Subject: Gantry palletizer for sawn boards

We service sawmill lines and build the handling machines that we install. Several customers still restack boards by hand. We need a gantry layer palletizer, with its pack conveyor, operator-side fence and control desk. We expect to build 12 a year.

Packs arrive lengthways, 1.0 m wide, up to 0.6 m high and 1 tonne. A layer is five boards of 200 x 45 mm, in lengths of 1.5, 2.4 or 3.9 m, rough sawn and sometimes wet. Most layers lie directly on one another, with sticks only here and there. One layer weighs up to 200 kg. The machine takes the top layer, carries it 3.2 m sideways and lays it down within 10 mm. The new stack starts 0.4 m above the floor and ends at 1.5 m. We need two layers a minute, two shifts a day.

The halls are unheated and full of sawdust. Floor space is 8 x 7.5 m and the roof is at 5.5 m. People must be able to walk under the fixed frame, with 2.0 m clear. Our truck crane lifts 1 tonne at that reach, and the whole machine must stay under 4 tonnes. Each site gives 400 V three-phase at 32 A, and air at 6 bar.

The lifting head must not fall if power, air or a drive part fails. An emergency stop must leave the layer held. The fence follows EN ISO 13857 and the electrics EN 60204-1. The mill guards the other three sides.

Our shop and regular suppliers cover what is usual in machine building: foundry work, forging, machining, gear cutting, sheet metal, welding, moulded plastics and rubber, profiles, heat treatment and coating.

# The design

## What the layer and the hall ask for

The head has to reach from just above the conveyor to over a 1.5 m stack, so it needs about 1.4 m of lift and more than 3.2 m of travel. I estimate 765 kg for the carriage, 482 kg for masts and head and 120 kg for the gripping bars. With 200 kg of boards, 1,567 kg travels and 802 kg is lifted. These masses must be confirmed by weighing.

At 1 m/s², 1.5 m/s of travel and 0.6 m/s of lift, two 3.2 m trips take 7.3 s and four full lift strokes 12 s. That leaves about 10 s of the 30 s cycle for gripping and releasing.

## Choices that shape the machine

| Question | Chosen | Alternative | Why it loses |
|---|---|---|---|
| Grip | Suction from above | Side clamps | 1,962 N / (2 x 0.3) = 3.3 kN of squeeze before any margin, on five loose boards |
| Lift | Masts that rise with the head | Masts fixed under the carriage | They would reach down to about 0.8 m and strike a 1.5 m high stack |
| Travel drive | Rack and pinion | Two driven wheels | 7.7 kN on them x 0.15 = 1.2 kN of grip; 1.7 kN is needed |

Forks are out, because most layers have no gap under them.

## Holding rough boards of three lengths

Boards stop at x = 2,070. Four suction bars stand at x = -1,680, -70, 950 and 1,680. A 3.9 m layer uses all four, a 2.4 m layer three and a 1.5 m layer the last two, whose middle lies 5 mm from its centre. Unused bars are raised. Sticks ride on top of the next layer; as drawn, at x = -1,320, -260, 800 and 1,860, they miss the bars. The mills must confirm where theirs lie.

Each bar has 31 slots in 20 mm foam, with self-closing valves for gaps and edges. A pack covers 25 slots: 25 x 3,495 mm² x 0.025 N/mm² = 2,180 N. The second bar carries 1,315 of 3,900 mm, and about a quarter more because the boards are continuous: 42 %, or 820 N. The factor is 2.6.

Two guided cylinders give each bar 50 mm of float, so it settles on uneven boards. At full pressure they pull 1,260 N against a bar of about 300 N. A bought 4 kW side-channel blower serves all the bars. Whether it holds 0.025 N/mm² on leaky, rough wood isn't shown: the leakage must be measured and set against its curve.

## Runway and travel

The beams are 300 x 200 x 6 tube on posts of 200 x 200 x 5. Half the moving weight at mid-span gives 7,690 x 5,800³ / (48 x 210,000 x 73 x 10⁶) = 2 mm of sag.

The motor gives 20.5 Nm x 9.8 x 0.96 / 0.1 m = 1.9 kN. Acceleration and rolling need 1.7 kN. A cross shaft joins both front axles and pinions. At the 2.76 kN peak, the shafts' twist lets the far pinion lag the near one by about 1.4 mm. Cam followers guide on one rail only, so small errors in the gauge of the other do no harm.

The lift motor can push down with 12.6 kN, while the carriage weighs 7.5 kN. Four hooks under the beams are therefore there to hold it down. A 1.5 m stack, centred at x = 1,320, would load the right pair most; their bending there must be worked out, and the downward force limited to suit.

A full-speed impact carries 1,760 J, too much for two buffers with 45 mm of stroke. Slow-down switches cover the last 725 mm before the buffers, and the safety relay watches the speed there. The brake gives 40 x 9.8 / 0.1 = 3.9 kN and stops the carriage in 0.45 m, plus reaction.

## Lift, and what happens when it fails

The motor gives 36.6 Nm x 15 x 0.96 / 0.06 m = 8.8 kN, rated at 8.7. Lifting at 1 m/s² needs 802 x 10.8 = 8.7 kN. Starts and guide friction use the 12.6 kN peak. At that peak the 40 mm lift shaft sees 6.7 kN x 77.5 mm, or about 80 MPa of bending, at its bearing.

Each mast runs in two guide blocks 440 mm apart. An emergency stop at 2.5 m/s² with the head down loads each lower block with 802 x 2.5 x 2.1 / 0.44 / 2 = 4.8 kN.

The motor brake is set to 60 of its 100 Nm, and holds 60 x 15 / 0.06 = 15 kN against 7.9 kN. It cannot help if the gearbox breaks. So a rod catcher rated at 10 kN closes by springs, and a scale on the mast reads the height independently of the drive.

## Making twelve a year

| Pieces | Material | Process | What it asks of the shape |
|---|---|---|---|
| Posts, beams, head, conveyor frame | S235; fence stiles S355 | Sawn tube, welded, painted | Square cuts, closed ends, vents |
| Cheeks, flanges, brackets, guards | S235 | Laser cut, some bent | Flat outlines, one thickness |
| Mast feet | S355, 20 mm | Laser cut | The right one takes the catcher's load |
| Masts, suction bars | 6063-T6 | Extruded, milled, drilled | Grooves and chambers in one section; a land on the mast to mill the rail's seat from |
| Racks | C45 | Cut teeth; lift teeth hardened | Screw holes clear of the tooth roots; at the peak, the lift pinions' teeth see 6,300 / (40 x 4 x 0.36) = 109 MPa |
| Wheels, pinions | 42CrMo4 | Turned; pinions hobbed and hardened | Keyed bores |
| Axles, shafts | C45 | Turned and ground | Plain 35 and 40 mm diameters |
| Hanger guides, hook pads | Acetal | Sawn, milled or drilled | Plain blocks |
| Desk panels | DC01 | Laser cut, bent | 2 mm sheet |

The two extrusions need dies and a press run that must be stocked. Large castings would need patterns for only twelve sets a year. Rail screws stand in a row over 5 m long, so each rail serves as the drill jig for its own welded beam. The seats for the masts' guide blocks are milled in one setting after the carriage is welded.

Gearmotors, bearings, guides, cylinders, blower, catcher, rollers, chains and electrics are bought.

## Cables, hoses and conveyor

Cables cross the floor, climb a covered tray on one post and reach the carriage through a drag chain. A second chain serves the head. Three hanging hoses carry vacuum from the carriage to a riser between the masts.

Eighteen rollers of 133 mm are linked by chain. Their bed is 5.4 m long and leaves 1.4 m free behind a 3.9 m pack. With two rollers more, the machine would take 8.4 m of the 8 m floor whenever the desk door is open. A 1 tonne pack needs 1,000 x 9.81 x 0.05 x 0.0665 = 33 Nm; the drive gives 170. Each roller comes out alone, once its chains are off and one screw is out.

## Erection and service

1. Anchor the posts, bolt on the welded runway, then fit rails and racks.
2. Set the conveyor. Lower the assembled carriage onto its rails, fit the hooks and shim the racks.
3. Lower in the masts, then add feet, catch rod, head, riser and top frame.
4. Hang the bars, then mount drag chains, blower, fence and desk.

The lift drive comes out upward with its shaft, once the top frame is off. The side rollers come off with their lower buffer plates.

## Check against the brief

| Target | Verdict |
|---|---|
| 200 kg layer, three lengths | Factor 2.6 at rest, if the blower holds 0.025 N/mm²; wet, rough boards to be tested |
| Two layers a minute | Motion takes 19 s; gripping time to be tested |
| 3.2 m sideways, stack from 0.4 to 1.5 m | Met: 3.57 m; foam from 0.31 to 1.75 m |
| Within 10 mm | Rack backlash is 0.4 mm; the whole to be tested |
| 2.0 m under the frame | Met: 2.25 m at the flange bolts |
| Roof 5.5 m | Met: 4.6 m with the head up |
| Floor 8 x 7.5 m | Met: 6.7 x 6.8 m with the desk door shut, 7.85 m long with it open |
| 1 tonne lifts, 4 tonnes in all | Carriage met by estimate, 765 kg; the pieces add up to about 3,700 kg in all without the arms, which is to be weighed |
| 32 A, 6 bar | Met at rated load: the motors draw 11 + 6.6 + 8.5 + 1.9 = 28 A; lift and travel at their peaks together make it 16 + 9.5 + 8.5 + 1.9 = 36 A for a moment, which the 32 A fuses carry, as they hold 1.25 x 32 = 40 A for an hour; cylinders sized at 6 bar |
| Head must not fall | To be tested by a drop; the catcher is rated at 10 kN against 7.9 at rest; the peak as it grips has yet to be calculated for its rod, shelf and mast foot |
| Layer held at an emergency stop | The blower stays on. A brake stop on the way down adds to the load on the suction; met by the sum, rotor inertia left out, with the lift brake set to 60 Nm: 820 x 15 / 7.9 = 1,560 N against 2,180 at the still unproven 0.025 N/mm². Its full 100 Nm would make that 2,600 N; to be tested |
| Fence | Mesh slots of 20 mm, 2.21 m high, as boards pass 0.24 m behind it at up to 1.75 m, where a fence under 2.2 m needs at least 0.6 m; distances to be verified with the mill's guards |
| EN 60204-1 | To be tested |
| Two shifts in sawdust, unheated halls | The racks lie open to the dust; wear and life to be tested; for frost in the unheated halls, greases, air drying and desk electrics are still to be chosen |
| Twelve a year | Suited to jigs and standard stock; not costed |

There are three weak spots. There is no vacuum store, so the layer drops if mains power or the blower fails, and nobody may stand under it. Spring-closed arms on the head must swing in flat under the lifted layer, as a full stack leaves only 1.75 - 1.5 = 0.25 m there, and park above its underside, clear of the rollers; their reach, and the weight they add to the lift, have to be worked out. The lift has almost no reserve at its continuous rating; its load over a cycle must be worked out with the arms on, and the gearmotor enlarged if that is too much. The buffers rely on the monitored slow-down; the speed that they can absorb is still to be calculated, and the relay's limit set to it.

The model below doesn't have the arms yet: they must be in and tested before release.

design.py (build123d, millimetres) builds the pieces and their assembly, and ends with product, the parts list, where each made piece names the folder of its shop programs. Part 1 of 6:

FILE: design.py
"""Gantry layer palletizer for sawn lumber, with its pack conveyor, guard fence and desk.
x runs along the boards, y along the runway, z up; the origin is on the floor between the near posts."""
import math
from collections import namedtuple

from build123d import *


RIGHT, LEFT, BACK, FRONT, UP, DOWN = (1, 0, 0), (-1, 0, 0), (0, 1, 0), (0, -1, 0), (0, 0, 1), (0, 0, -1)
BOTH = (-1, 1)

# Metric coarse threads, clearance holes to ISO 273, and screw heads
THREAD_PITCH = {4: 0.7, 5: 0.8, 6: 1, 8: 1.25, 10: 1.5, 12: 1.75, 16: 2}
TAP_DRILL = {4: 3.3, 5: 4.2, 6: 5, 8: 6.8, 10: 8.5, 12: 10.2, 16: 14}
CLEAR = {4: 4.5, 5: 5.5, 6: 6.6, 8: 9, 10: 11, 12: 13.5, 16: 17.5}
COARSE_CLEAR = {8: 10, 10: 12}
CAP_HEAD = {4: (7, 3), 5: (8.5, 4), 6: (10, 5), 8: (13, 6), 10: (16, 8), 12: (18, 10)}
BUTTON_HEAD = {4: (7.6, 2.2, 2.5)}  # ISO 7380: across, high, socket
HEX_HEAD = {5: (8, 3.5), 8: (13, 5.3), 10: (16, 6.4), 12: (18, 7.5), 16: (24, 10)}
NUT_HEIGHT = {5: 4.7, 8: 6.8, 10: 8.4, 12: 10.8, 16: 14.8}
WASHER = {6: (6.7, 11, 1), 8: (8.4, 16, 1.6), 12: (13, 24, 2.5), 16: (17, 30, 3)}  # bore, outside, thickness: ISO 7089; M6 is a bonded seal
HEAVY_WASHER = (5.3, 15, 2)  # DIN 7349 M5, to span a slot or a wide hole
SINK = 2.24  # head of ISO 10642, in diameters
EDGE_BREAK = 0.5  # on cut edges that a hand meets


def grid(xs, ys, zs):
    return [(x, y, z) for x in xs for y in ys for z in zs]


def pair(half, middle=0):
    return (middle - half, middle + half)


def row(count, pitch, middle=0):
    return [middle + (k - (count - 1) / 2) * pitch for k in range(count)]


# Posts and runway
GAUGE, SPAN = 1600, 5800
RAIL_X = GAUGE / 2
POST, POST_WALL, PLATE = 200, 5, 15
FOOT, FLANGE_W, FLANGE_D = 300, 400, 220
BEAM_Z, BEAM_W, BEAM_H, BEAM_WALL = 2300, 200, 300, 6
BEAM_TOP, BEAM_SIDE = BEAM_Z + BEAM_H, RAIL_X + BEAM_W / 2
POST_L = BEAM_Z - 3 * PLATE
END_BEAM_W, END_BEAM_H, END_BEAM_WALL = 100, 200, 4
CAP_T, VENT = 5, 6
STUB, STUB_WALL, STUB_H, STUB_Y = 120, 6, 235, -10
FAR_STOP_H, FAR_STOP_Y = 150, 5610
STRIKE_W, STRIKE_T = 80, 20  # the buffers meet these pads 30 beyond the travel, and have 45 of stroke
SLOW_X, SLOW_YS = 54, (855, 4655)  # the left inner cheek covers a slow-down switch over the last 725 before the buffers
ANCHOR_HOLES = grid(pair(120), pair(120), [PLATE])
FLANGE_HOLES = grid(pair(150), pair(65), [PLATE])
STUB_HOLES = grid([STUB / 2], pair(15, 20), [90])

# Rails and travel racks; every tooth of the machine has module 4
MODULE, PRESSURE_ANGLE, BACKLASH = 4, 20, 0.2
TOOTH = MODULE * math.pi
RACK, TRAVEL_RACK_TEETH, LIFT_RACK_TEETH = 40, 319, 171
RACK_L = TRAVEL_RACK_TEETH * TOOTH
RAIL_W, RAIL_H, RAIL_L, RAIL_Y = 40, 25, 5480, 2800
RAIL_TOP = BEAM_TOP + RAIL_H
RAIL_HOLES = grid([0], row(12, 480), [RAIL_H])
RACK_BAR, RACK_PAD = 45, 15
RACK_SHIM_T, RACK_SCREW_YS = 3, row(14, 290)  # each pack is made up to give 0.4 of backlash with the carriage standing over it
RACK_BAR_Z = RAIL_TOP + MODULE - RACK - RACK_SHIM_T - RACK_BAR / 2
RACK_X, RACK_SCREW_X = RACK_BAR - RACK / 2, (RACK_PAD + RACK_BAR) / 2
RACK_HOLES = grid([RACK_SCREW_X], RACK_SCREW_YS, [-RACK_BAR / 2])
RACK_BAR_HOLES = grid([RACK_BAR], row(9, 490), [0])

# Carriage: its y sizes count from its middle, its heights from the floor
CARRIAGE_Y, TRAVEL, TRAVEL_SPEED = 1030, (-30, 3570), 1500
WHEEL_D, WHEEL_W, WHEEL_Y = 200, 56, 690
HUB_D, HUB_L = 70, 18
AXLE_D, AXLE_Z, FIT = 35, RAIL_TOP + WHEEL_D / 2, 0.05
RACK_Y = CARRIAGE_Y - WHEEL_Y + 149 * TOOTH
SIDE_W, SIDE_L, SIDE_Z, SIDE_TOP, CHEEK_T = 120, 1590, 2650, 2850, 12
SIDE_IN, SIDE_OUT = pair(SIDE_W / 2, RAIL_X)
END_T, END_H, BUFFER_PLATE_W, BUFFER_PLATE_T = 15, 235, 130, 20
BUFFER_ZS, BUFFER_D, BUFFER_L = (145, 55), 80, 70
END_HOLES, BUFFER_SEAM_Z = grid(pair(45), [0], (28, 115, 215)), 70
LUG_T, LUG_L, ROLLER_D, ROLLER_COLLAR, ROLLER_STUD = 20, 80, 35, 20, 32.5  # cam follower KRE35; its eccentric collar sets the play
ROLLER_HOLES = grid(pair(RAIL_W / 2 + ROLLER_D / 2 + 0.1), [62], [0])
CROSS_W, CROSS_H, CROSS_WALL, CROSS_Y = 100, 200, 4, 225
REAR_CROSS_WALL = 8  # the towers are welded to it
CROSS_IN = CROSS_Y - CROSS_W / 2
APRON_H, APRON_WALL, APRON_X, REAR_APRON_L = 180, 5, 620, 150
APRON_Z = SIDE_Z - APRON_H
HOOK_T, HOOK_R, HOOK_W, HOOK_X = 10, 12, 90, 665
PAD_X, PAD_W, PAD_T, PAD_GAP, SHIM_T = 740, 50, 15, 1, 2  # the shim is chosen to give the pad its gap under the beam
HOOK_TOP, HOOK_FOOT_Z = APRON_Z - SHIM_T, BEAM_Z - PAD_GAP - PAD_T - HOOK_T / 2
HOOK_LINE = [(460, HOOK_TOP - HOOK_T / 2), (HOOK_X, HOOK_TOP - HOOK_T / 2), (HOOK_X, HOOK_FOOT_Z), (770, HOOK_FOOT_Z)]
HOOK_HOLES = grid(pair(45, APRON_X - REAR_APRON_L / 2), [0], [HOOK_TOP - HOOK_T])
PAD_HOLES = grid([0], pair(25), [PAD_T])
NUT_BAR_L, NUT_BAR_W, NUT_BAR_T = 140, 40, 15
DECK_T, SHAFT_HOLE = 10, 60
BOSS_D, BOSS_T, BOSS_NECK, BOSS_H = 100, 12, 60, 35
EYE_X, EYE_W, EYE_Z, EYE_HOLE, EYE_T = 300, 70, 35, 30, 12  # with the two bosses it spans a triangle round the carriage's centre of gravity

# Flange bearings UCF207 and UCF208: bore, square, hole pitch, height, holes
WHEEL_BEARING, LIFT_BEARING, BEARING_FLANGE = (35, 117, 92, 44, 14), (40, 130, 102, 51, 16), 16

# Travel drive; keys to DIN 6885: width, height, length, depth in the shaft
AXLE_KEY, TRAVEL_GEAR_KEY, LIFT_KEY, LIFT_GEAR_KEY, KEY_RISE = (10, 8, 45, 5), (10, 8, 100, 5), (12, 8, 56, 5), (12, 8, 140, 5), 3.3
TRAVEL_TEETH, TRAVEL_PINION_W, WASHER_D, WASHER_T = 50, 60, 55, 6
PINION_X = SIDE_OUT + WHEEL_BEARING[3]
AXLE_END = PINION_X + TRAVEL_PINION_W - 1
DRIVE_AXLE_L, FRONT_AXLE_L, REAR_AXLE_L = 620, 350, 220
TRAVEL_GEAR_X, TRAVEL_GEAR_W, TRAVEL_RATIO = -615, 130, 9.8  # the gearbox hangs on the axle close to the wheel's bearing
TRAVEL_ADAPTER_L = 110  # IEC adapter between gearbox and motor
TRAVEL_FLANGE_X = TRAVEL_GEAR_W / 2 + TRAVEL_ADAPTER_L
TRAVEL_MOTOR_AT = (-128, -35)  # y and z from the axle
TRAVEL_MOTOR = (176, 270, 165)  # frame 90: diameter, length of the finned frame, length of the cowl
TORQUE_Y, TORQUE_Z, TORQUE_TUBE, TORQUE_PAD_T = 175, 2715, 60, 20  # y from the axle, and the top of the tube
TORQUE_LUG, TORQUE_LUG_HOLE, TORQUE_SLEEVE_D, TORQUE_SLEEVE_WALL = 30, 24, 18, 2.5
RUBBER_D, RUBBER_T, RUBBER_FIT = 50, 16, 14  # a gearbox's lug floats between two rubbers, free and squeezed
TORQUE_LUG_Z, TORQUE_SLEEVE_L = TORQUE_PAD_T + RUBBER_FIT, TORQUE_LUG + 2 * RUBBER_FIT
COUPLING_D, COUPLING_HUB, COUPLING_L = 80, 66, 90

# Masts and lift drive
LIFT, LIFT_SPEED = (-600, 840), 600  # at its lowest the foam is 6 above the rollers
MAST_X, MAST_W, MAST_D, MAST_L, MAST_Z = 405, 80, 160, 2210, 1430
MAST_MID, MAST_TOP = MAST_Z + MAST_L / 2, MAST_Z + MAST_L
MAST_WALL, MAST_RIB, GROOVE_W, GROOVE_DEEP = 10, 10, 8, 5
MAST_END_HOLES = [(x, y) for x in pair(26) for y in pair(66)]
LIFT_RACK_X = MAST_X - MAST_W / 2 - MAST_RIB - RACK / 2
LIFT_RACK_HOLES, LIFT_RACK_HOLE_Y, LIFT_RACK_ROOT_R = row(12, 185), 21, 1
GUIDE_RAIL_W, GUIDE_RAIL_H, GUIDE_RAIL_L, GUIDE_H = 28, 26, 2200, 45  # profile rail, size 30
GUIDE_RAIL_HOLES = row(28, 80)
LAND_W, LAND_H = 44, 3  # extruded on the mast's back, and milled away to a seat and an edge for the rail
BLOCK_W, BLOCK_L, BLOCK_ZS, BLOCK_PITCH = 60, 97, (2470, 2910), 40
TOWER_W, TOWER_D, TOWER_Z, TOWER_TOP = 80, CROSS_IN - MAST_D / 2 - GUIDE_H, 2420, 2960
TOWER_STOCK = 5  # milled off both towers in one setting after welding
TOWER_HOLES = [(x, TOWER_D, z + dz) for z in BLOCK_ZS for x in pair(BLOCK_PITCH / 2) for dz in pair(BLOCK_PITCH / 2)]
LIFT_BUFFER_D, LIFT_BUFFER_H, LIFT_BUFFER_STUD = 50, 45, 28  # the top frame lands on them, 35 below the lift's range
HEAD_BUFFER_D, HEAD_BUFFER_H, HEAD_BUFFER_STUD = 40, 20, 23  # they meet the rear hooks, 19 above the lift's range
LIFT_TEETH, LIFT_PINION_W, LIFT_SHAFT_D = 30, 50, 40
LIFT_Y, LIFT_Z = -LIFT_TEETH * MODULE / 2, MAST_MID + 31 * TOOTH
WALL_X, WALL_T = 224, 15
LIFT_PINION_X = WALL_X + WALL_T + LIFT_BEARING[3]
LIFT_SHAFT_L = 2 * (LIFT_PINION_X + HUB_L + LIFT_PINION_W)
LIFT_GEAR_W, LIFT_GEAR_R, LIFT_GEAR_H, LIFT_RATIO = 200, 112, 275, 15
LIFT_MOTOR = (218, 300, 165)  # frame 112
TOP_FRAME_W, TOP_FRAME_D, WINDOW_W, WINDOW_D = 940, 440, 720, 360
MAST_FOOT_W, MAST_FOOT_D, CABLE_HOLE = 200, 550, 40
MAST_FOOT_T = 20  # the fall catch holds masts and head by the right foot
SWITCH_X, SWITCH_Z, TOWER_SWITCH_Z, SWITCH_PITCH = -345, 2395, 2905, 30
SWITCH_SCREWS = grid([0], pair(SWITCH_PITCH / 2), [34])
SWITCH_HOLES = grid(pair(15, SWITCH_X + 85), [0], [APRON_Z - 6])
SWITCH_LINE = [(SWITCH_X + 125, APRON_Z - 3), (SWITCH_X + 3, APRON_Z - 3), (SWITCH_X + 3, SWITCH_Z - 65)]

# Fall catch: a rod on the masts runs through a wedge on the carriage. Air holds the wedge open; springs close it, and the load draws it tight
CATCH_X, CATCH_Y, CATCH_Z, CATCH_D, CATCH_H, CATCH_STROKE = 320, 80, 2725, 71, 152, 3
CATCH_ROD_D, CATCH_ROD_L, CATCH_EAR = 25, MAST_L + PLATE + 5, 30
WEDGE_DS, WEDGE_Z, WEDGE_H = (40, 52), 30, 80
CATCH_HOLES, CATCH_PORTS = grid(pair(20), pair(20), [0]), grid(pair(8), [70], [CATCH_H - 12])
SHELF_T = 25
# A magnetic scale on the left mast gives the head's height, whatever the drive does
SCALE_X, SCALE_W, SCALE_T, SCALE_L, READER_Z, READER_H, READER_FLANGE = -33, 10, 1.5, 1600, 2740, 60, 10
READER_HOLES = grid([-TOWER_W / 2], [TOWER_D / 2], pair(SWITCH_PITCH / 2, READER_Z))

# Vacuum
DUCT, DUCT_WALL, SPIGOT_D, SPIGOT_WALL, SPIGOT_L, SPIGOT_IN, HOSE_D = 80, 3, 50, 2, 70, 8, 56
SPIGOT_END, CUFF_L = SPIGOT_L - SPIGOT_IN, 28
MANIFOLD_Y, MANIFOLD_Z, MANIFOLD_XS, MANIFOLD_INLET_X = 570, 2740, (300, 410, 520), -690
RISER_X, RISER_Y, RISER_Z, RISER_CAP_T, RISER_OUTLET_Z = 160, 125, 1415, 10, 1510
SWITCH_BOSS_D, SWITCH_BOSS_T = 24, 5
RISER_CAP_HOLES = grid(pair(25), [200 - RISER_Y], [RISER_CAP_T])
HEADER_Z, HEADER_L, HEADER_XS = 2650, 315, (-130, -35, 60)
LOOP_ZS = row(3, -HOSE_D, 1930)  # the hanging hoses lie one under the other; the inner one bends on over 3.5 diameters at both ends of the lift
BLOWER_X, BLOWER_Y, BLOWER_Z, BLOWER_D, BLOWER_L = 1075, 115, 2972, 435, 265
BLOWER_FOOT_Z = SIDE_TOP + DECK_T - BLOWER_Z
BLOWER_HOLES = grid((-305, -145), pair(120), [BLOWER_FOOT_Z + 16])
BLOWER_INLET = (-110, 140)  # y and z from its axis
VALVE_X, VALVE_Y, VALVE_Z, VALVE_D, VALVE_L, STAND_T = 860, 275, 3280, 95, 305, 10
VALVE_HOLES = grid(pair(48), [STAND_T], [0])
FILTER_X, FILTER_Y, FILTER_D, FILTER_H, FILTER_PORTS = -720, 200, 240, 480, (200, 330)
FILTER_HOLES = grid(pair(108), pair(108), [8])

# Head; its y sizes count from the middle of the carriage
HEAD_L, HEAD_WALL = 3700, 4
UPPER_W, UPPER_H, UPPER_Y, UPPER_Z = 80, 120, 235, 1335
UPPER_TOP, UPPER_FACE = UPPER_Z + UPPER_H / 2, UPPER_Y + UPPER_W / 2
HEAD_BUFFER_HOLES = grid(pair(PAD_X), [0], [UPPER_H / 2])
WEB_T, WEB_H, WEB_Z = 5, 100, 1250
LOWER_W, LOWER_H, LOWER_Z, LOWER_WALL = 50, 100, 1180, 5
LOWER_Y, LOWER_FACE = UPPER_FACE + WEB_T + LOWER_W / 2, UPPER_FACE + WEB_T + LOWER_W
TERMINAL_X, LOWER_TIE, LOWER_TIE_X, LOWER_TIE_Z = 1150, 60, 1810, 1168
UPPER_TIE_XS = (*pair(1795), *pair(TERMINAL_X))
MAST_PAD_T = MAST_Z - MAST_FOOT_T - UPPER_TOP
MAST_PAD_HOLES = grid(pair(70), [0], [MAST_PAD_T])
TERMINAL_HOLES = grid([0], pair(140), [8])
LAYER_SENSOR_XS, LAYER_SENSOR_HOLES = (-1490, 760), grid(pair(30), [0], [6])

# Conveyor and pack
CONVEYOR_L, CONVEYOR_X, CONVEYOR_NEAR, CONVEYOR_FAR = 5400, -565, 455, 1665  # two rollers more, and the open desk door would leave the 8 m floor
CONVEYOR_W, CONVEYOR_H, CONVEYOR_WALL = 50, 200, 4
SLEEPER_W, SLEEPER_H, SLEEPER_Y, SLEEPER_XS = 100, 60, (430, 1800), (-2960, -1850, -650, 500, 1960)
SLEEPER_ANCHORS, SOCKET_HOLE, KEY_HOLE = (530, 1770), 34, 22
CHAIN_PITCH, SPROCKET_TEETH, ROLLER_LINKS, DRIVE_LINKS = 12.7, 17, 64, 46  # roller chain 08B
ROLLER_PITCH, DRIVE_CENTRES = ((links - SPROCKET_TEETH) / 2 * CHAIN_PITCH for links in (ROLLER_LINKS, DRIVE_LINKS))
ROLLER_COUNT, CONVEYOR_ROLLER_D, ROLLER_Z, ROLLER_AXLE = 18, 133, 240, 20
ROLLER_XS = row(ROLLER_COUNT, ROLLER_PITCH, CONVEYOR_X)
SPROCKET_D, SPROCKET_W, CHAIN_W, CHAIN_H, CHAIN_YS = 60.6, 8, 14, 8.5, (1592, 1618)  # root circle and roller of 08B z17
DRIVE_DROP, DRIVE_PAD_T, CONVEYOR_SHAFT_D, SPROCKET_KEY, SPROCKET_HUB = 115, 12, 30, (8, 7, 36, 4), 36
CONVEYOR_DRIVE = (ROLLER_XS[-1] - math.sqrt(DRIVE_CENTRES ** 2 - DRIVE_DROP ** 2), ROLLER_Z - DRIVE_DROP)  # x and z of its shaft
CONVEYOR_DRIVE_HOLES = grid(pair(50), [10], pair(45))
GUARD_T, GUARD_L, GUARD_XS = 2, 1346, row(4, CONVEYOR_L / 4)
GUARD_LINE = [(24, 1), (-18, 1), (-18, 38), (-91, 38), (-91, 6)]
GUARD_HOLES = grid([6], pair(550), [GUARD_T])
PAN_L, PAN_SHIFT, PAN_NOTCH, PAN_END_T = ROLLER_COUNT / 2 * ROLLER_PITCH, -40, 50, 3
PAN_LINE = [(-CONVEYOR_W / 2, 1), (-88, 1), (-88, 220)]
PACK_STOP_X, PACK_STOP_YS, PACK_STOP_TOP = 2070, (1040, 1380), 450
STOP_TIE_W, STOP_TIE_H, STOP_TIE_WALL, STOP_TIE_Z, PACK_SWITCH_Y = 50, 100, 5, 120, 1430
BOARD_W, BOARD_T, BOARD_L, BOARDS = 200, 45, 3900, 5
PACK_X = PACK_STOP_X - BOARD_L / 2
STICK_W, STICK_T, STICK_XS = 50, 22, row(4, 1060, 270)
PACK_Z, COURSE_H = ROLLER_Z + CONVEYOR_ROLLER_D / 2, 5 * BOARD_T
STICK_ZS = (PACK_Z + COURSE_H, PACK_Z + 2 * COURSE_H + STICK_T, PACK_Z + 2 * COURSE_H + 2 * STICK_T + BOARD_T)
PACK_TOP = STICK_ZS[2] + STICK_T + BOARD_T

# Suction bars, hangers and float cylinders
BAR_XS, FLOAT = (-1680, -70, 950, 1680), 50
BAR_W, BAR_H, BAR_L, BAR_LIP, BAR_LIP_T = 180, 34, 1350, 25, 5
BAR_FLOOR, BAR_ROOF, BAR_SIDE = 6, 8, 16
FOAM_W, FOAM_L, FOAM_T, SLOT_L, SLOT_W = 172, 1330, 20, 140, 26
SLOT_YS, VALVE_HOLE, STRIP_W, STRIP_H = row(31, 40), 10, 30, 8
STRIP_SEAL_W, STRIP_HOLES = 22, grid([0], [side * y for side in BOTH for y in (140, 380, 620)], [0])
STRIP_PLAY, STRIP_RECESS_W, STRIP_RECESS_DEEP = 2, 8.2, 2.5  # the valve strip's screws sit in recessed slots, which take up the scatter of its holes
GASKET_T, GASKET_FIT, STRIP_SEAL_T, STRIP_SEAL_FIT = 2, 1.6, 3, 2  # rubber and foam, free and squeezed
BAR_Z = PACK_TOP + FOAM_T
BAR_TOP = BAR_Z + BAR_H
PORT_YS, PORT_D, PORT_FLANGE, PORT_FLANGE_T, PORT_SCREW = (-615, RISER_Y), 44, 88, 6, 35
ELBOW_R, ELBOW_H, ELBOW_L = 62, 72, 135
BAR_RIB_X, BAR_RIB_W, BAR_RIB_H = 23, 14, 21
BAR_CAP_T, BAR_CAP_HOLES = 6, grid((*pair((BAR_W - BAR_SIDE) / 2), *pair(BAR_RIB_X)), [0], [15])
HANGER_W, HANGER_T, HANGER_R, HANGER_TOP = 230, 8, 10, 1245
HANGER_GAP, HANGER_SLOT = 4, 19  # gap and slots take up the width of the welded head and the angle of the bends
HANGER_Y = LOWER_FACE + HANGER_GAP + HANGER_T / 2
HANGER_H = HANGER_TOP - BAR_TOP
HANGER_LINE = [(95, HANGER_T / 2), (0, HANGER_T / 2), (0, HANGER_H - HANGER_T / 2), (52, HANGER_H - HANGER_T / 2)]
HANGER_HOLES = grid([70], pair((BAR_W - BAR_SIDE) / 2), [HANGER_T])
YOKE_T, YOKE_SCREW_X, YOKE_SCREW_Y = 10, 97, 300
SLIDE_W, SLIDE_T, SLIDE_LAP, SLIDE_REBATE, SLIDE_PLAY = 36, 25, 10, 2 * HANGER_GAP + HANGER_T, 1
SLIDE_X = HANGER_W / 2 - SLIDE_LAP
SLIDE_HOLES = grid([23], pair(28), [SLIDE_T])
CYLINDER_W, CYLINDER_D, CYLINDER_H, CYLINDER_BACK, BORE, ROD_D, GUIDE_ROD_X = 170, 60, 97, 10, 40, 16, 55
CYLINDER_Y, CYLINDER_Z = UPPER_FACE + CYLINDER_BACK + CYLINDER_D / 2, HANGER_TOP + YOKE_T + FLOAT
CYLINDER_HOLES, CYLINDER_SINK = grid(pair(74), [-CYLINDER_D / 2], (20, 68)), 8

# Cable ways
TROUGH_X, TROUGH_Z, TROUGH_W, TROUGH_H, TROUGH_L, TROUGH_YS, TRAY_T, TRAY_PITCH = 1025, 2355, 150, 75, 2000, (1250, 3250), 1.5, 50
BRACKET_W, BRACKET_T, BRACKET_R, BRACKET_YS = 50, 6, 8, (375, 1675, 3025, 4125)
BRACKET_LINE = [(200, -BRACKET_T / 2), (BRACKET_T / 2, -BRACKET_T / 2), (BRACKET_T / 2, 65)]
POST_TRAY_Y, POST_TRAY_Z, POST_TRAY_W, POST_TRAY_H, POST_TRAY_L, COVER_L = 20, 125, 160, 50, 1950, 1740
POST_TRAY_SCREWS = row(3, 850, POST_TRAY_Z + POST_TRAY_L / 2)
COVER_SCREWS = grid([POST_TRAY_W / 2 + 1], (150, COVER_L - 150), [POST_TRAY_H - 6])
CROSS_TRAY_Y, CROSS_TRAY_W, CROSS_TRAY_H, CROSS_TRAY_L = -340, 100, 60, 1650
POST_SENSOR_ZS, POST_SENSOR_Y, REGULATOR_Z = (672, 910), -60, 560
DEVICE_HOLES = grid([0], pair(22), [4])
BOX_X, BOX_Y, BOX_W, BOX_D, BOX_H = 1045, -525, 230, 265, 112
BOX_HOLES = grid(pair(85), pair(100), [2])
DECK_RIB_H, DECK_RIB_TIP, DECK_RIB_TAPER = 50, 12, 110
LID_HOLES = grid(pair(BOX_W / 2 - 8), pair(BOX_D / 2 - 8), [BOX_H])
# Drag chains: the hinges in the bend, the links of the first and the second run, the pitch of the end screws
Chain = namedtuple("Chain", "width height pitch bend first second screws")
TRAVEL_CHAIN, LIFT_CHAIN = Chain(90, 50, 85, 8, 7, 22, 50), Chain(60, 30, 65, 6, 7, 15, 30)
CHAIN_PLATE, CHAIN_GRIP, CHAIN_PLAY = 4, 8, 0.5
TRAVEL_FOOT_H, LIFT_FOOT_H = TRAVEL_CHAIN.height / 2 + CHAIN_PLAY, 25
TRAVEL_SPAN, LIFT_SPAN = (chain.pitch / math.tan(math.pi / 2 / chain.bend) for chain in (TRAVEL_CHAIN, LIFT_CHAIN))
TRAVEL_CHAIN_Y = BRACKET_YS[1] + (TRAVEL_CHAIN.first + 0.5) * TRAVEL_CHAIN.pitch
TRAVEL_CHAIN_Z = TROUGH_Z + TRAY_T + TRAVEL_FOOT_H
TRAVEL_DRIVER_Y, TRAVEL_DRIVER_H = TRAVEL_CHAIN_Y - (TRAVEL_CHAIN.second + 0.5) * TRAVEL_CHAIN.pitch, SIDE_TOP - TRAVEL_CHAIN_Z - TRAVEL_SPAN
LIFT_CHAIN_X, LIFT_CHAIN_Y, LIFT_CHAIN_Z = 505, LIFT_CHAIN.height / 2 + 1 - CROSS_IN, 2530
LIFT_FOOT_Z, LIFT_DRIVER_Z = (LIFT_CHAIN_Z + (links + 0.5) * LIFT_CHAIN.pitch for links in (LIFT_CHAIN.first, LIFT_CHAIN.second))
CHAIN_HANGER_Y = LIFT_CHAIN_Y + LIFT_SPAN + LIFT_FOOT_H + STAND_T / 2

# Fence, light barrier, uprights and desk
FENCE_X, FENCE_Y, FENCE_H, FENCE_TUBE, FENCE_WALL, FENCE_FOOT_T = 2330, 185, 2210, 30, 2, 15  # boards pass close behind it, which takes at least 2200
STILE_WALL, SLEEVE_D, SLEEVE_WALL, FENCE_FOOT_W, FENCE_ANCHOR = 3, 12, 1.5, 80, (55, 25)
PANELS, FENCE_RAIL_ZS = (1200, 1900, 1400, 1900), (75, 1135, 2195)
PANEL_YS = [FENCE_Y + sum(PANELS[:k]) for k in range(len(PANELS))]
STILE_HOLE_ZS = (143, 228, 995, 1078, 1161, 1928, 2012)
MESH_WIRE, MESH_PITCH, MESH_RISE = 3, 23, 150  # slots of 20, to ISO 13857
BARRIER_X, BARRIER_Y, BARRIER_H, BARRIER_WALL, BARRIER_ZS = 2285, 205, 1410, 4, (960, 1362)
BARRIER_T, CELL_X = 5, -75
BARRIER_HOLES = grid([0], [-BARRIER_T], pair(30))
UPRIGHT_X, UPRIGHT_YS, UPRIGHT_W, UPRIGHT_D, UPRIGHT_H, UPRIGHT_WALL = 2505, (130, 815), 80, 60, 1345, 4
STAND_FOOT, STAND_FOOT_HOLES = 160, grid([0], pair(60), [FENCE_FOOT_T])
DESK_X, DESK_Y, DESK_D, DESK_W, DESK_H, DESK_FLAT, DESK_SLOPE, DESK_T, DESK_FLOOR = 2740, 1380, 600, 1200, 1060, 200, 18, 2, 5
DESK_FALL, DESK_SEAM = math.tan(math.radians(DESK_SLOPE)), DESK_FLAT - 20  # back and lid are welded together along the seam
DESK_KNEE, DESK_FASCIA = DESK_H - (DESK_D - DESK_FLAT) * DESK_FALL, 745
DESK_BACK_LINE = [(1, DESK_FLOOR), (1, DESK_H - 1), (DESK_SEAM, DESK_H - 1)]
DESK_LID_LINE = [(DESK_SEAM, DESK_H - 1), (DESK_FLAT, DESK_H - 1), (DESK_D - 1, DESK_KNEE - 1 + DESK_FALL), (DESK_D - 1, DESK_FASCIA)]
CONSOLE_HALF, CONSOLE_LIP, CONSOLE_SPAN = DESK_W / 2 + HEAVY_WASHER[2] + DESK_T / 2, 28, (-412, -6)  # its y counts up the slope, from the ridge
CONSOLE_LINE = [(-CONSOLE_HALF, -CONSOLE_LIP), (-CONSOLE_HALF, 1), (CONSOLE_HALF, 1), (CONSOLE_HALF, -CONSOLE_LIP)]
CONSOLE_HOLES, LIP_HOLES = grid(pair(520), (-40, -380), [DESK_T]), grid(pair(DESK_W / 2), [-78], [-15])
BACK_STRIP_W, BACK_STRIP_ZS = 25, (130, 930)
DESK_BAR, DESK_BAR_L, DESK_BAR_Z, DESK_BAR_HOLES, DESK_PLATE_Y, DESK_PLATE_T = 20, 700, 375, pair(300), 520, 4
DOOR_W, DOOR_H, DOOR_SEAL_W, DOOR_SEAL_T, DOOR_SEAL_FIT, DOOR_SWING = 1196, 738, 15, 6, 4, 120
DOOR_FRAME_W, DOOR_FRAME_H, DOOR_TUBE, DOOR_FITTING_ZS = 1060, 660, 20, pair(200)
HINGE_R, HINGE_H, HINGE_REACH, HINGE_HOLE_ZS, LOCK_Y, LOCK_L, LOCK_RAMP = 6, 50, 55, pair(16), -555, 18, 3
DOOR_X = DESK_D + DOOR_SEAL_FIT + DESK_T
DESK_CABLE_YS, DESK_CABLE_Z, GLAND_D = (-470, -400, -315, -240, -160, -100, 0, 60, 120, 440), 32, 32
DESK_ANCHORS = grid([450], pair(500), [DESK_FLOOR])
FAN_AT, FAN, FAN_OPENING = (114, 962), 136, 100  # air is drawn in at the far side, and leaves above the braking resistors
RESISTOR_AT, RESISTOR_W, RESISTOR_H, RESISTOR_D, RESISTOR_LEAD = (135, 528), 180, 470, 80, -200  # the leads enter below the elements, in the cool air
RESISTOR_HOLES = grid(pair(RESISTOR_W / 2 - 12), pair(RESISTOR_H / 2 + 12), [0])
BUTTON_D, BUTTON_ALONG, BUTTON_YS, STOP_Y, BEACON_AT, PENDANT_AT = 22, 150, row(4, 80, -50), -250, (110, 480), (95, -270)
DISPLAY_Y = 200
CONSOLE_DEVICES = grid((STOP_Y, *BUTTON_YS, DISPLAY_Y), [-BUTTON_ALONG], [DESK_T])
# Gear on the desk's mounting plate: y, z, width, height, depth
DESK_GEAR = {"Lift inverter": (-400, 330, 135, 300, 210), "Travel inverter": (-240, 330, 105, 300, 190), "Blower starter": (-100, 330, 55, 200, 130),
             "Conveyor starter": (120, 330, 55, 200, 130), "Isolator": (455, 610, 90, 120, 130), "Safety contactors": (250, 330, 110, 120, 110),
             "Power supply": (250, 585, 70, 125, 125), "Safety relay": (40, 585, 135, 110, 120), "PLC": (-200, 585, 320, 125, 120),
             "Lift breaker": (335, 330, 54, 90, 75), "Travel breaker": (395, 330, 54, 90, 75), "Supply breaker": (325, 585, 54, 90, 75),
             "Circuit protector": (160, 585, 45, 90, 115)}
ISOLATOR_SHAFT, ISOLATOR_SHAFT_X, HANDLE_SOCKET = 8, 70, 35


# Features that many pieces share

def block(xs, ys, zs, mode=Mode.ADD):
    """A box between two values on each axis."""
    with Locations(Pos(*(sum(span) / 2 for span in (xs, ys, zs)))):
        Box(*(abs(span[1] - span[0]) for span in (xs, ys, zs)), mode=mode)


def rods(d, way, points, length, mode=Mode.ADD):
    """A cylinder from each point along way."""
    with Locations(*[Plane(point, z_dir=way) for point in points]):
        Cylinder(d / 2, length, align=(Align.CENTER, Align.CENTER, Align.MIN), mode=mode)


def holes(d, way, points, depth):
    rods(d, way, points, depth, Mode.SUBTRACT)


def cones(d, tip, way, points, length, mode=Mode.SUBTRACT):
    with Locations(*[Plane(point, z_dir=way) for point in points]):
        Cone(d / 2, tip / 2, length, align=(Align.CENTER, Align.CENTER, Align.MIN), mode=mode)


def countersunk(m, way, points, depth, series=CLEAR):
    holes(series[m], way, points, depth)
    cones(SINK * m, series[m], way, points, (SINK * m - series[m]) / 2)


def blind_threads(m, way, points, depth):
    """A tapped hole, drilled three pitches deeper, with the drill's point."""
    floor = depth + 3 * THREAD_PITCH[m]
    holes(m, way, points, depth)
    holes(TAP_DRILL[m], way, points, floor)
    cones(TAP_DRILL[m], 0, way, [Vector(point) + Vector(way) * floor for point in points], 0.3 * TAP_DRILL[m])


def break_rim(sheet, t):
    """Breaks both edges of the cut rim of a sheet or plate of thickness t."""
    across = lambda edge: abs(edge.length - t) < 0.01
    rim = sheet.faces().filter_by(lambda face: 2 * face.area < t * face.outer_wire().length and any(map(across, face.edges())))
    chamfer([edge for edge in rim.edges() if not across(edge)], EDGE_BREAK)


def break_ends(stock, axis):
    """Breaks the outer edge at both sawn ends of a bar, tube or profile."""
    chamfer([edge for end in stock.faces().filter_by(axis) for edge in end.outer_wire().edges()], EDGE_BREAK)


def moved(points, x=0, y=0, z=0):
    return [(a + x, b + y, c + z) for a, b, c in points]


def hollow_section(plane, w, h, wall):
    """Cold-formed hollow section to EN 10219."""
    with BuildSketch(plane) as section:
        RectangleRounded(w, h, 2 * wall)
        RectangleRounded(w - 2 * wall, h - 2 * wall, wall, mode=Mode.SUBTRACT)
    return section.sketch


def folded_section(line, t, radius):
    """Sheet of thickness t along a middle line in the XZ plane, bent to an inside radius."""
    ways = [(Vector(b) - Vector(a)).normalized() for a, b in zip(line, line[1:])]
    lefts = [Vector(-way.Y, way.X) for way in ways]
    mitres = [lefts[0], *((a + b) / (1 + a.dot(b)) for a, b in zip(lefts, lefts[1:])), lefts[-1]]
    sides = {side: [Vector(point) + mitre * side * t / 2 for point, mitre in zip(line, mitres)] for side in BOTH}
    with BuildSketch(Plane.XZ) as section:
        with BuildLine():
            Polyline(*sides[-1], *sides[1][::-1], close=True)
        make_face()
        for k in range(1, len(line) - 1):
            turn = math.copysign(1, ways[k - 1].cross(ways[k]).Z)
            for side in BOTH:
                fillet(section.vertices().sort_by_distance(sides[side][k])[0], radius if side == turn else radius + t)
    return section.sketch


def rack_outline(plane, gaps, length, depth):
    """A rack whose pitch line is the plane's x axis, with the teeth toward its y; it ends in half a tooth."""
    half, lean, root = TOOTH / 4 + BACKLASH / 2, math.tan(math.radians(PRESSURE_ANGLE)), -1.25 * MODULE
    flanks = [(middle + side * (half + y * lean), y) for middle in row(gaps, TOOTH) for side, y in ((-1, MODULE), (-1, root), (1, root), (1, MODULE))]
    with BuildSketch(plane) as outline:
        Polygon((-length / 2, MODULE - depth), (length / 2, MODULE - depth), (length / 2, MODULE), *flanks[::-1], (-length / 2, MODULE), align=None)
    return outline.sketch


def perforated(plane, w, h, opening, middles):
    """A rectangle with many rectangular openings."""
    rim = lambda a, b, x=0, y=0: Wire.make_polygon([(x + i * a / 2, y + k * b / 2, 0) for i, k in ((-1, -1), (1, -1), (1, 1), (-1, 1))])
    return plane * Face(rim(w, h), [rim(*opening, *middle) for middle in middles])


def gear_outline(teeth, z):
    """Involute teeth, one of them on +x."""
    pitch = teeth * MODULE / 2
    base, root, tip = pitch * math.cos(math.radians(PRESSURE_ANGLE)), pitch - 1.25 * MODULE, pitch + MODULE
    involute = lambda r: math.sqrt((r / base) ** 2 - 1) - math.acos(base / r) if r > base else 0
    half = lambda r: (TOOTH / 2 - BACKLASH) / (2 * pitch) + involute(pitch) - involute(r)
    polar = lambda r, angle: (r * math.cos(angle), r * math.sin(angle))
    with BuildSketch(Plane.XY.offset(z)) as outline:
        with BuildLine():
            for k in range(teeth):
                middle, step = 2 * math.pi * k / teeth, 2 * math.pi / teeth
                for side in BOTH:
                    ThreePointArc(*[polar(r, middle + side * half(r)) for r in (pitch - MODULE / 2, pitch + MODULE / 4, tip)])
                    ThreePointArc(*[polar(r, middle + side * half(r)) for r in (root, pitch - 0.9 * MODULE, pitch - MODULE / 2)])
                Line(polar(tip, middle - half(tip)), polar(tip, middle + half(tip)))
                Line(polar(root, middle + half(root)), polar(root, middle + step - half(root)))
        make_face()
    return outline.sketch


def keyed_bore(d, key, z0, z1):
    """An H7 bore along z with lead-ins, and its keyway on +x."""
    holes(d, UP, [(0, 0, z0)], z1 - z0)
    cones(d + 2, d, UP, [(0, 0, z0)], 1)
    cones(d + 2, d, DOWN, [(0, 0, z1)], 1)
    block((0, d / 2 + KEY_RISE), pair(key[0] / 2), (z0, z1), Mode.SUBTRACT)


def plate(xs, ys, t, corner=0):
    """A flat plate on z = 0."""
    with BuildSketch() as outline:
        with Locations((sum(xs) / 2, sum(ys) / 2)):
            RectangleRounded(xs[1] - xs[0], ys[1] - ys[0], corner) if corner else Rectangle(xs[1] - xs[0], ys[1] - ys[0])
    extrude(outline.sketch, t)


# Posts and runway

def make_post():
    with BuildPart() as post:
        extrude(hollow_section(Plane.XY, POST, POST, POST_WALL), POST_L)
    return post.part


def make_tray_post():
    """The near right post, tapped for the cable tray,"""
    with BuildPart() as post:
        add(make_post())
        holes(5, LEFT, grid([POST / 2], [POST_TRAY_Y], [z - PLATE for z in POST_TRAY_SCREWS]), POST_WALL)
        holes(5, RIGHT, [(-POST / 2, POST_SENSOR_Y + y, z - PLATE) for z in (*POST_SENSOR_ZS, REGULATOR_Z) for _, y, _ in DEVICE_HOLES], POST_WALL)
    return post.part


def make_foot_plate():
    with BuildPart() as foot:
        plate(pair(FOOT / 2), pair(FOOT / 2), PLATE, 5)
        holes(18, DOWN, ANCHOR_HOLES + [(0, 0, PLATE)], PLATE)  # the middle one drains the post
    return foot.part


def make_flange_plate():
    with BuildPart() as flange:
        plate(pair(FLANGE_W / 2), pair(FLANGE_D / 2), PLATE, 5)
        break_rim(flange, PLATE)
        holes(CLEAR[16], DOWN, FLANGE_HOLES, PLATE)
    return flange.part


def make_runway_beam():
    with BuildPart() as beam:
        extrude(hollow_section(Plane.XZ.offset(POST / 2), BEAM_W, BEAM_H, BEAM_WALL), SPAN + POST, dir=BACK)
        break_ends(beam, Axis.Y)
        holes(6, DOWN, [(0, RAIL_Y + y, BEAM_H / 2) for _, y, _ in RAIL_HOLES], BEAM_WALL)
        holes(5, DOWN, [(SLOW_X, middle + y, BEAM_H / 2) for middle in SLOW_YS for _, y, _ in SWITCH_SCREWS], BEAM_WALL)
    return beam.part


def make_tube_cap(w, h, wall):
    """Closes a hollow section; it stands back by half the wall, for the seam."""
    with BuildPart() as cap:
        plate(pair((w - wall) / 2), pair((h - wall) / 2), CAP_T, 1.5 * wall)
    return cap.part


def make_beam_cap():
    return make_tube_cap(BEAM_W, BEAM_H, BEAM_WALL)


def make_end_beam():
    with BuildPart() as beam:
        extrude(hollow_section(Plane.YZ, END_BEAM_W, END_BEAM_H, END_BEAM_WALL), (GAUGE - BEAM_W) / 2, both=True)
        holes(VENT, UP, [(0, 0, -END_BEAM_H / 2)], END_BEAM_WALL)
    return beam.part


def make_stop_tube(height, switch):
    with BuildPart() as stub:
        extrude(hollow_section(Plane.XY, STUB, STUB, STUB_WALL), height)
        if switch:
            holes(5, LEFT, [(x, switch * y, z) for x, y, z in STUB_HOLES], STUB_WALL)
        else:
            holes(VENT, RIGHT, [(-STUB / 2, 0, 40)], STUB_WALL)
    return stub.part


def make_left_stub():
    return make_stop_tube(STUB_H, 1)


def make_right_stub():
    return make_stop_tube(STUB_H, 0)


def make_left_far_stop():
    return make_stop_tube(FAR_STOP_H, -1)


def make_right_far_stop():
    return make_stop_tube(FAR_STOP_H, 0)


def make_stub_cap():
    return make_tube_cap(STUB, STUB, STUB_WALL)


def make_strike_pad():
    with BuildPart() as pad:
        plate(pair(STRIKE_W / 2), pair(STRIKE_W / 2), STRIKE_T, 5)
    return pad.part


def make_rail():
    """Lined up on the welded runway, whose threads are then drilled through its holes."""
    with BuildPart() as rail:
        block(pair(RAIL_W / 2), pair(RAIL_L / 2), (0, RAIL_H))
        countersunk(6, DOWN, RAIL_HOLES, RAIL_H)
    return rail.part


def make_rack_pad():
    """Welded along the beam, to give the rack bar's screws their thread."""
    with BuildPart() as pad:
        block((0, RACK_PAD), pair(RACK_L / 2), pair(RACK / 2))
        break_ends(pad, Axis.Y)
        holes(10, LEFT, RACK_BAR_HOLES, RACK_BAR)
    return pad.part


def make_rack_bar():
    """Its rows of screws are 4 m long: the holes are ISO 273 coarse, and pad and rack are drilled through them, so that every head seats."""
    with BuildPart() as bar:
        block((RACK_PAD, RACK_BAR), pair(RACK_L / 2), pair(RACK_BAR / 2))
        break_ends(bar, Axis.Y)
        countersunk(10, LEFT, RACK_BAR_HOLES, RACK_BAR, COARSE_CLEAR)
        countersunk(8, UP, RACK_HOLES, RACK_BAR, COARSE_CLEAR)
    return bar.part


def make_rack(teeth):
    """The pitch line is the y axis; a gap lies at the origin."""
    with BuildPart() as rack:
        extrude(rack_outline(Plane.YZ.offset(-RACK / 2), teeth, teeth * TOOTH, RACK), RACK, dir=RIGHT)
    return rack.part


def make_travel_rack():
    with BuildPart() as rack:
        add(make_rack(TRAVEL_RACK_TEETH))
        blind_threads(8, UP, grid([RACK_SCREW_X - RACK_X], RACK_SCREW_YS, [MODULE - RACK]), 17)
    return rack.part


def make_trough_bracket(screw_xs=pair(55)):
    with BuildPart() as bracket:
        extrude(folded_section(BRACKET_LINE, BRACKET_T, BRACKET_R), BRACKET_W / 2, both=True)
        holes(6, DOWN, grid([TROUGH_X - BEAM_SIDE + x for x in screw_xs], [0], [0]), BRACKET_T)
    return bracket.part


def make_chain_bracket():
    return make_trough_bracket(pair(TRAVEL_CHAIN.screws / 2))


# Carriage

def bearing_holes(bearing, y, z, x):
    return grid([x], pair(bearing[2] / 2, y), pair(bearing[2] / 2, z))


def make_cheek():
    with BuildPart() as cheek:
        block(pair(CHEEK_T / 2), pair(SIDE_L / 2), (0, SIDE_TOP - SIDE_Z))
        chamfer(cheek.edges().filter_by(Axis.Y), EDGE_BREAK)
        for y in pair(WHEEL_Y):
            holes(SHAFT_HOLE, LEFT, [(CHEEK_T / 2, y, AXLE_Z - SIDE_Z)], CHEEK_T)
            holes(12, LEFT, bearing_holes(WHEEL_BEARING, y, AXLE_Z - SIDE_Z, CHEEK_T / 2), CHEEK_T)
    return cheek.part


def make_top_flat():
    with BuildPart() as flat:
        block(pair(SIDE_W / 2 - CHEEK_T), pair(SIDE_L / 2), (-DECK_T, 0))
        holes(6, DOWN, [(0, CROSS_TRAY_Y, 0)], DECK_T)
    return flat.part


def make_end_plate():
    with BuildPart() as end:
        block(pair(BUFFER_PLATE_W / 2), (0, END_T), (0, END_H))
        holes(10, BACK, END_HOLES, END_T)
    return end.part


def make_end_cover(zs):
    with BuildPart() as end:
        block(pair(BUFFER_PLATE_W / 2), (0, BUFFER_PLATE_T), zs)
        holes(CLEAR[10], BACK, END_HOLES, BUFFER_PLATE_T)
        holes(12, BACK, grid([0], [0], BUFFER_ZS), BUFFER_PLATE_T)
    return end.part


def make_buffer_plate():
    """Takes a front buffer."""
    return make_end_cover((BUFFER_SEAM_Z + 1, END_H))


def make_lower_buffer_plate():
    """Takes a rear buffer; on the right it carries the side rollers' lug, and comes off with them."""
    return make_end_cover((0, BUFFER_SEAM_Z))


def make_roller_lug():
    with BuildPart() as lug:
        block(pair(BUFFER_PLATE_W / 2), (END_T, LUG_L), (0, LUG_T))
        holes(ROLLER_COLLAR, UP, ROLLER_HOLES, LUG_T)
    return lug.part


def make_lifting_boss():
    with BuildPart() as boss:
        rods(BOSS_D, UP, [(0, 0, 0)], BOSS_T)
        chamfer(boss.edges().group_by(Axis.Z)[-1], 1)
        rods(BOSS_NECK, UP, [(0, 0, 0)], BOSS_H)
        chamfer(boss.edges().group_by(Axis.Z)[-1], 2)
        holes(16, UP, [(0, 0, 0)], BOSS_H)  # takes a hoist ring
    return boss.part


def make_lifting_eye():
    with BuildPart() as eye:
        with BuildSketch(Plane.XZ):
            Rectangle(EYE_W, EYE_Z, align=(Align.CENTER, Align.MIN))
            with Locations((0, EYE_Z)):
                Circle(EYE_W / 2)
                Circle(EYE_HOLE / 2, mode=Mode.SUBTRACT)
        extrude(amount=EYE_T / 2, both=True)
    return eye.part


def make_cross_beam(wall=CROSS_WALL):
    with BuildPart() as beam:
        extrude(hollow_section(Plane.YZ, CROSS_W, CROSS_H, wall), SIDE_IN, both=True)
        holes(VENT, DOWN, [(-300, 0, CROSS_H / 2)], wall)
    return beam.part


def make_front_apron():
    with BuildPart() as apron:
        extrude(hollow_section(Plane.YZ, CROSS_W, APRON_H, APRON_WALL), APRON_X, both=True)
        holes(CLEAR[10], UP, [(side * x, 0, -APRON_H / 2) for x, _, _ in HOOK_HOLES for side in BOTH], APRON_WALL)
        holes(5, UP, [(x, 0, -APRON_H / 2) for x, _, _ in SWITCH_HOLES], APRON_WALL)
    return apron.part


def make_rear_apron():
    with BuildPart() as apron:
        extrude(hollow_section(Plane.YZ, CROSS_W, APRON_H, APRON_WALL), REAR_APRON_L / 2, both=True)
        holes(CLEAR[10], UP, [(x - APRON_X + REAR_APRON_L / 2, 0, -APRON_H / 2) for x, _, _ in HOOK_HOLES], APRON_WALL)
    return apron.part


def make_nut_bar():
    """Welded into the mouth of an apron, for a hook's bolts."""
    with BuildPart() as bar:
        block(pair(NUT_BAR_L / 2, APRON_X - REAR_APRON_L / 2), pair(NUT_BAR_W / 2), (0, NUT_BAR_T))
        holes(10, UP, [(x, 0, 0) for x, _, _ in HOOK_HOLES], NUT_BAR_T)
    return bar.part


def make_hook():
    """Reaches under the runway beam, so that the carriage cannot lift; the rising head ends against its foot."""
    with BuildPart() as hook:
        extrude(folded_section(HOOK_LINE, HOOK_T, HOOK_R), HOOK_W / 2, both=True)
        break_rim(hook, HOOK_T)
        holes(CLEAR[10], UP, HOOK_HOLES, HOOK_T)
        holes(6, DOWN, moved(PAD_HOLES, PAD_X, 0, HOOK_FOOT_Z + HOOK_T / 2 - PAD_T), HOOK_T)
    return hook.part


def make_hook_shim():
    with BuildPart() as shim:
        plate((APRON_X - REAR_APRON_L, APRON_X), pair(HOOK_W / 2), SHIM_T, 5)
        holes(CLEAR[10], UP, [(x, 0, 0) for x, _, _ in HOOK_HOLES], SHIM_T)
    return shim.part


def make_hook_pad():
    with BuildPart() as pad:
        block(pair(PAD_W / 2), pair(HOOK_W / 2), (0, PAD_T))
        countersunk(6, DOWN, PAD_HOLES, PAD_T)
    return pad.part

def make_tower(shoulder=False):
    """The right one: its guide blocks find their place across the seat before they are tightened."""
    with BuildPart() as tower:
        block(pair(TOWER_W / 2), (0, TOWER_D), (TOWER_Z, TOWER_TOP))
        if shoulder:
            block((BLOCK_W / 2, TOWER_W / 2), (-TOWER_STOCK, 0), (TOWER_Z, TOWER_TOP))
        break_ends(tower, Axis.Z)
        holes(CLEAR[8], FRONT, TOWER_HOLES, TOWER_D)
        blind_threads(10, DOWN, [(0, TOWER_D / 2, TOWER_TOP)], LIFT_BUFFER_STUD + 3)
    return tower.part


def make_master_tower():
    """The left one: a shoulder lines up its guide blocks, and its side carries a lift switch and the height reader."""
    with BuildPart() as tower:
        add(make_tower(shoulder=True))
        blind_threads(5, RIGHT, READER_HOLES + moved(READER_HOLES, z=TOWER_SWITCH_Z - READER_Z), 9)
    return tower.part


def make_bearing_wall():
    """Open above, so that the lift drive comes out as one unit with its shaft."""
    with BuildPart() as wall:
        with BuildSketch(Plane.YZ):
            Polygon((-CROSS_IN, SIDE_Z + 15), (CROSS_IN, SIDE_Z + 15), (CROSS_IN, SIDE_TOP - 15), (LIFT_Y + 75, LIFT_Z + 75), (LIFT_Y - 75, LIFT_Z + 75), (-CROSS_IN, SIDE_TOP - 15), align=None)
            with Locations((LIFT_Y, LIFT_Z + 100 - SHAFT_HOLE / 2)):
                RectangleRounded(SHAFT_HOLE, 200, 20, mode=Mode.SUBTRACT)
        extrude(amount=WALL_T / 2, both=True)
        break_rim(wall, WALL_T)
        holes(12, LEFT, bearing_holes(LIFT_BEARING, LIFT_Y, LIFT_Z, WALL_T / 2), WALL_T)
    return wall.part


def make_torque_bracket():
    """A tube from cheek to cheek, under the travel gearbox's lug."""
    with BuildPart() as bracket:
        extrude(hollow_section(Plane.YZ, TORQUE_TUBE, TORQUE_TUBE, CROSS_WALL), SIDE_IN, both=True)
        holes(VENT, FRONT, [(0, TORQUE_TUBE / 2, 0)], CROSS_WALL)
    return bracket.part


def make_torque_pad():
    with BuildPart() as pad:
        plate(pair(40), pair(30), TORQUE_PAD_T)
        holes(12, UP, [(0, 0, 0)], TORQUE_PAD_T)
    return pad.part


def make_torque_sleeve():
    """The torque bolt is drawn tight on it, which sets the rubbers' squeeze."""
    with BuildPart() as sleeve:
        rods(TORQUE_SLEEVE_D, UP, [(0, 0, 0)], TORQUE_SLEEVE_L)
        holes(TORQUE_SLEEVE_D - 2 * TORQUE_SLEEVE_WALL, UP, [(0, 0, 0)], TORQUE_SLEEVE_L)
    return sleeve.part


def make_catch_shelf():
    """Welded on three sides: to the bearing wall, the rear cross beam and the tower."""
    wall, tower, front, notch = WALL_X + WALL_T, MAST_X - TOWER_W / 2, CATCH_Y - 38, CROSS_IN - 45
    with BuildPart() as shelf:
        with BuildSketch():
            Polygon((wall, front), (tower - 7, front), (tower - 7, notch), (tower, notch), (tower, CROSS_IN), (wall, CROSS_IN), align=None)
        extrude(amount=SHELF_T)
        holes(CATCH_ROD_D + 7, UP, [(CATCH_X, CATCH_Y, 0)], SHELF_T)
        holes(CLEAR[6], UP, moved(CATCH_HOLES, CATCH_X, CATCH_Y), SHELF_T)
    return shelf.part


def make_catch_rod():
    """Bolted on the right mast foot, which hangs on it after a fall; the top frame steadies its upper end."""
    with BuildPart() as rod:
        rods(CATCH_ROD_D, UP, [(0, 0, 0)], CATCH_ROD_L)
        blind_threads(16, UP, [(0, 0, 0)], 34)
    return rod.part


def make_box_deck():
    with BuildPart() as deck:
        plate((SIDE_IN + 20, BOX_X + BOX_W / 2), pair(BOX_D / 2 - 5, BOX_Y), DECK_T, 5)
        break_rim(deck, DECK_T)
        holes(6, UP, [(BOX_X + x, BOX_Y + y, 0) for x, y, _ in BOX_HOLES], DECK_T)
        holes(6, UP, grid(pair(TRAVEL_CHAIN.screws / 2, TROUGH_X), [TRAVEL_DRIVER_Y - CARRIAGE_Y], [0]), DECK_T)
    return deck.part


def make_deck_rib():
    """Under the rear edge of the box deck; the drag chain passes below its shallow part."""
    reach = BOX_X + BOX_W / 2 - SIDE_OUT
    with BuildPart() as rib:
        with BuildSketch(Plane.XZ):
            Polygon((0, 0), (0, -DECK_RIB_H), (DECK_RIB_TAPER, -DECK_RIB_TIP), (reach, -DECK_RIB_TIP), (reach, 0), align=None)
        extrude(amount=DECK_T)
    return rib.part


def make_blower_deck():
    with BuildPart() as deck:
        plate((SIDE_IN - 20, BLOWER_X - 15), (BLOWER_Y - 150, VALVE_Y + 30), DECK_T, 5)
        break_rim(deck, DECK_T)
        holes(8, UP, [(BLOWER_X + x, BLOWER_Y + y, 0) for x, y, _ in BLOWER_HOLES], DECK_T)
    return deck.part


def make_valve_stand():
    with BuildPart() as stand:
        block(pair(65), (0, STAND_T), (SIDE_TOP + DECK_T - VALVE_Z, 55))
        break_rim(stand, STAND_T)
        holes(SPIGOT_D + 4, BACK, [(0, 0, 0)], STAND_T)
        holes(CLEAR[8], FRONT, VALVE_HOLES, STAND_T)
    return stand.part


def make_filter_deck():
    with BuildPart() as deck:
        plate(pair(130), pair(130), DECK_T, 5)
        holes(8, UP, moved(FILTER_HOLES, z=-8), DECK_T)
    return deck.part


def make_chain_lug(zs, screw_z):
    with BuildPart() as lug:
        block(pair(LIFT_CHAIN.width / 2), pair(STAND_T / 2), zs)
        holes(6, BACK, grid(pair(LIFT_CHAIN.screws / 2), [-STAND_T / 2], [screw_z]), STAND_T)
    return lug.part


def make_chain_stand():
    return make_chain_lug((SIDE_TOP, LIFT_FOOT_Z + 20), LIFT_FOOT_Z)


def make_chain_hanger():
    return make_chain_lug((LIFT_DRIVER_Z - 20, MAST_TOP), LIFT_DRIVER_Z)
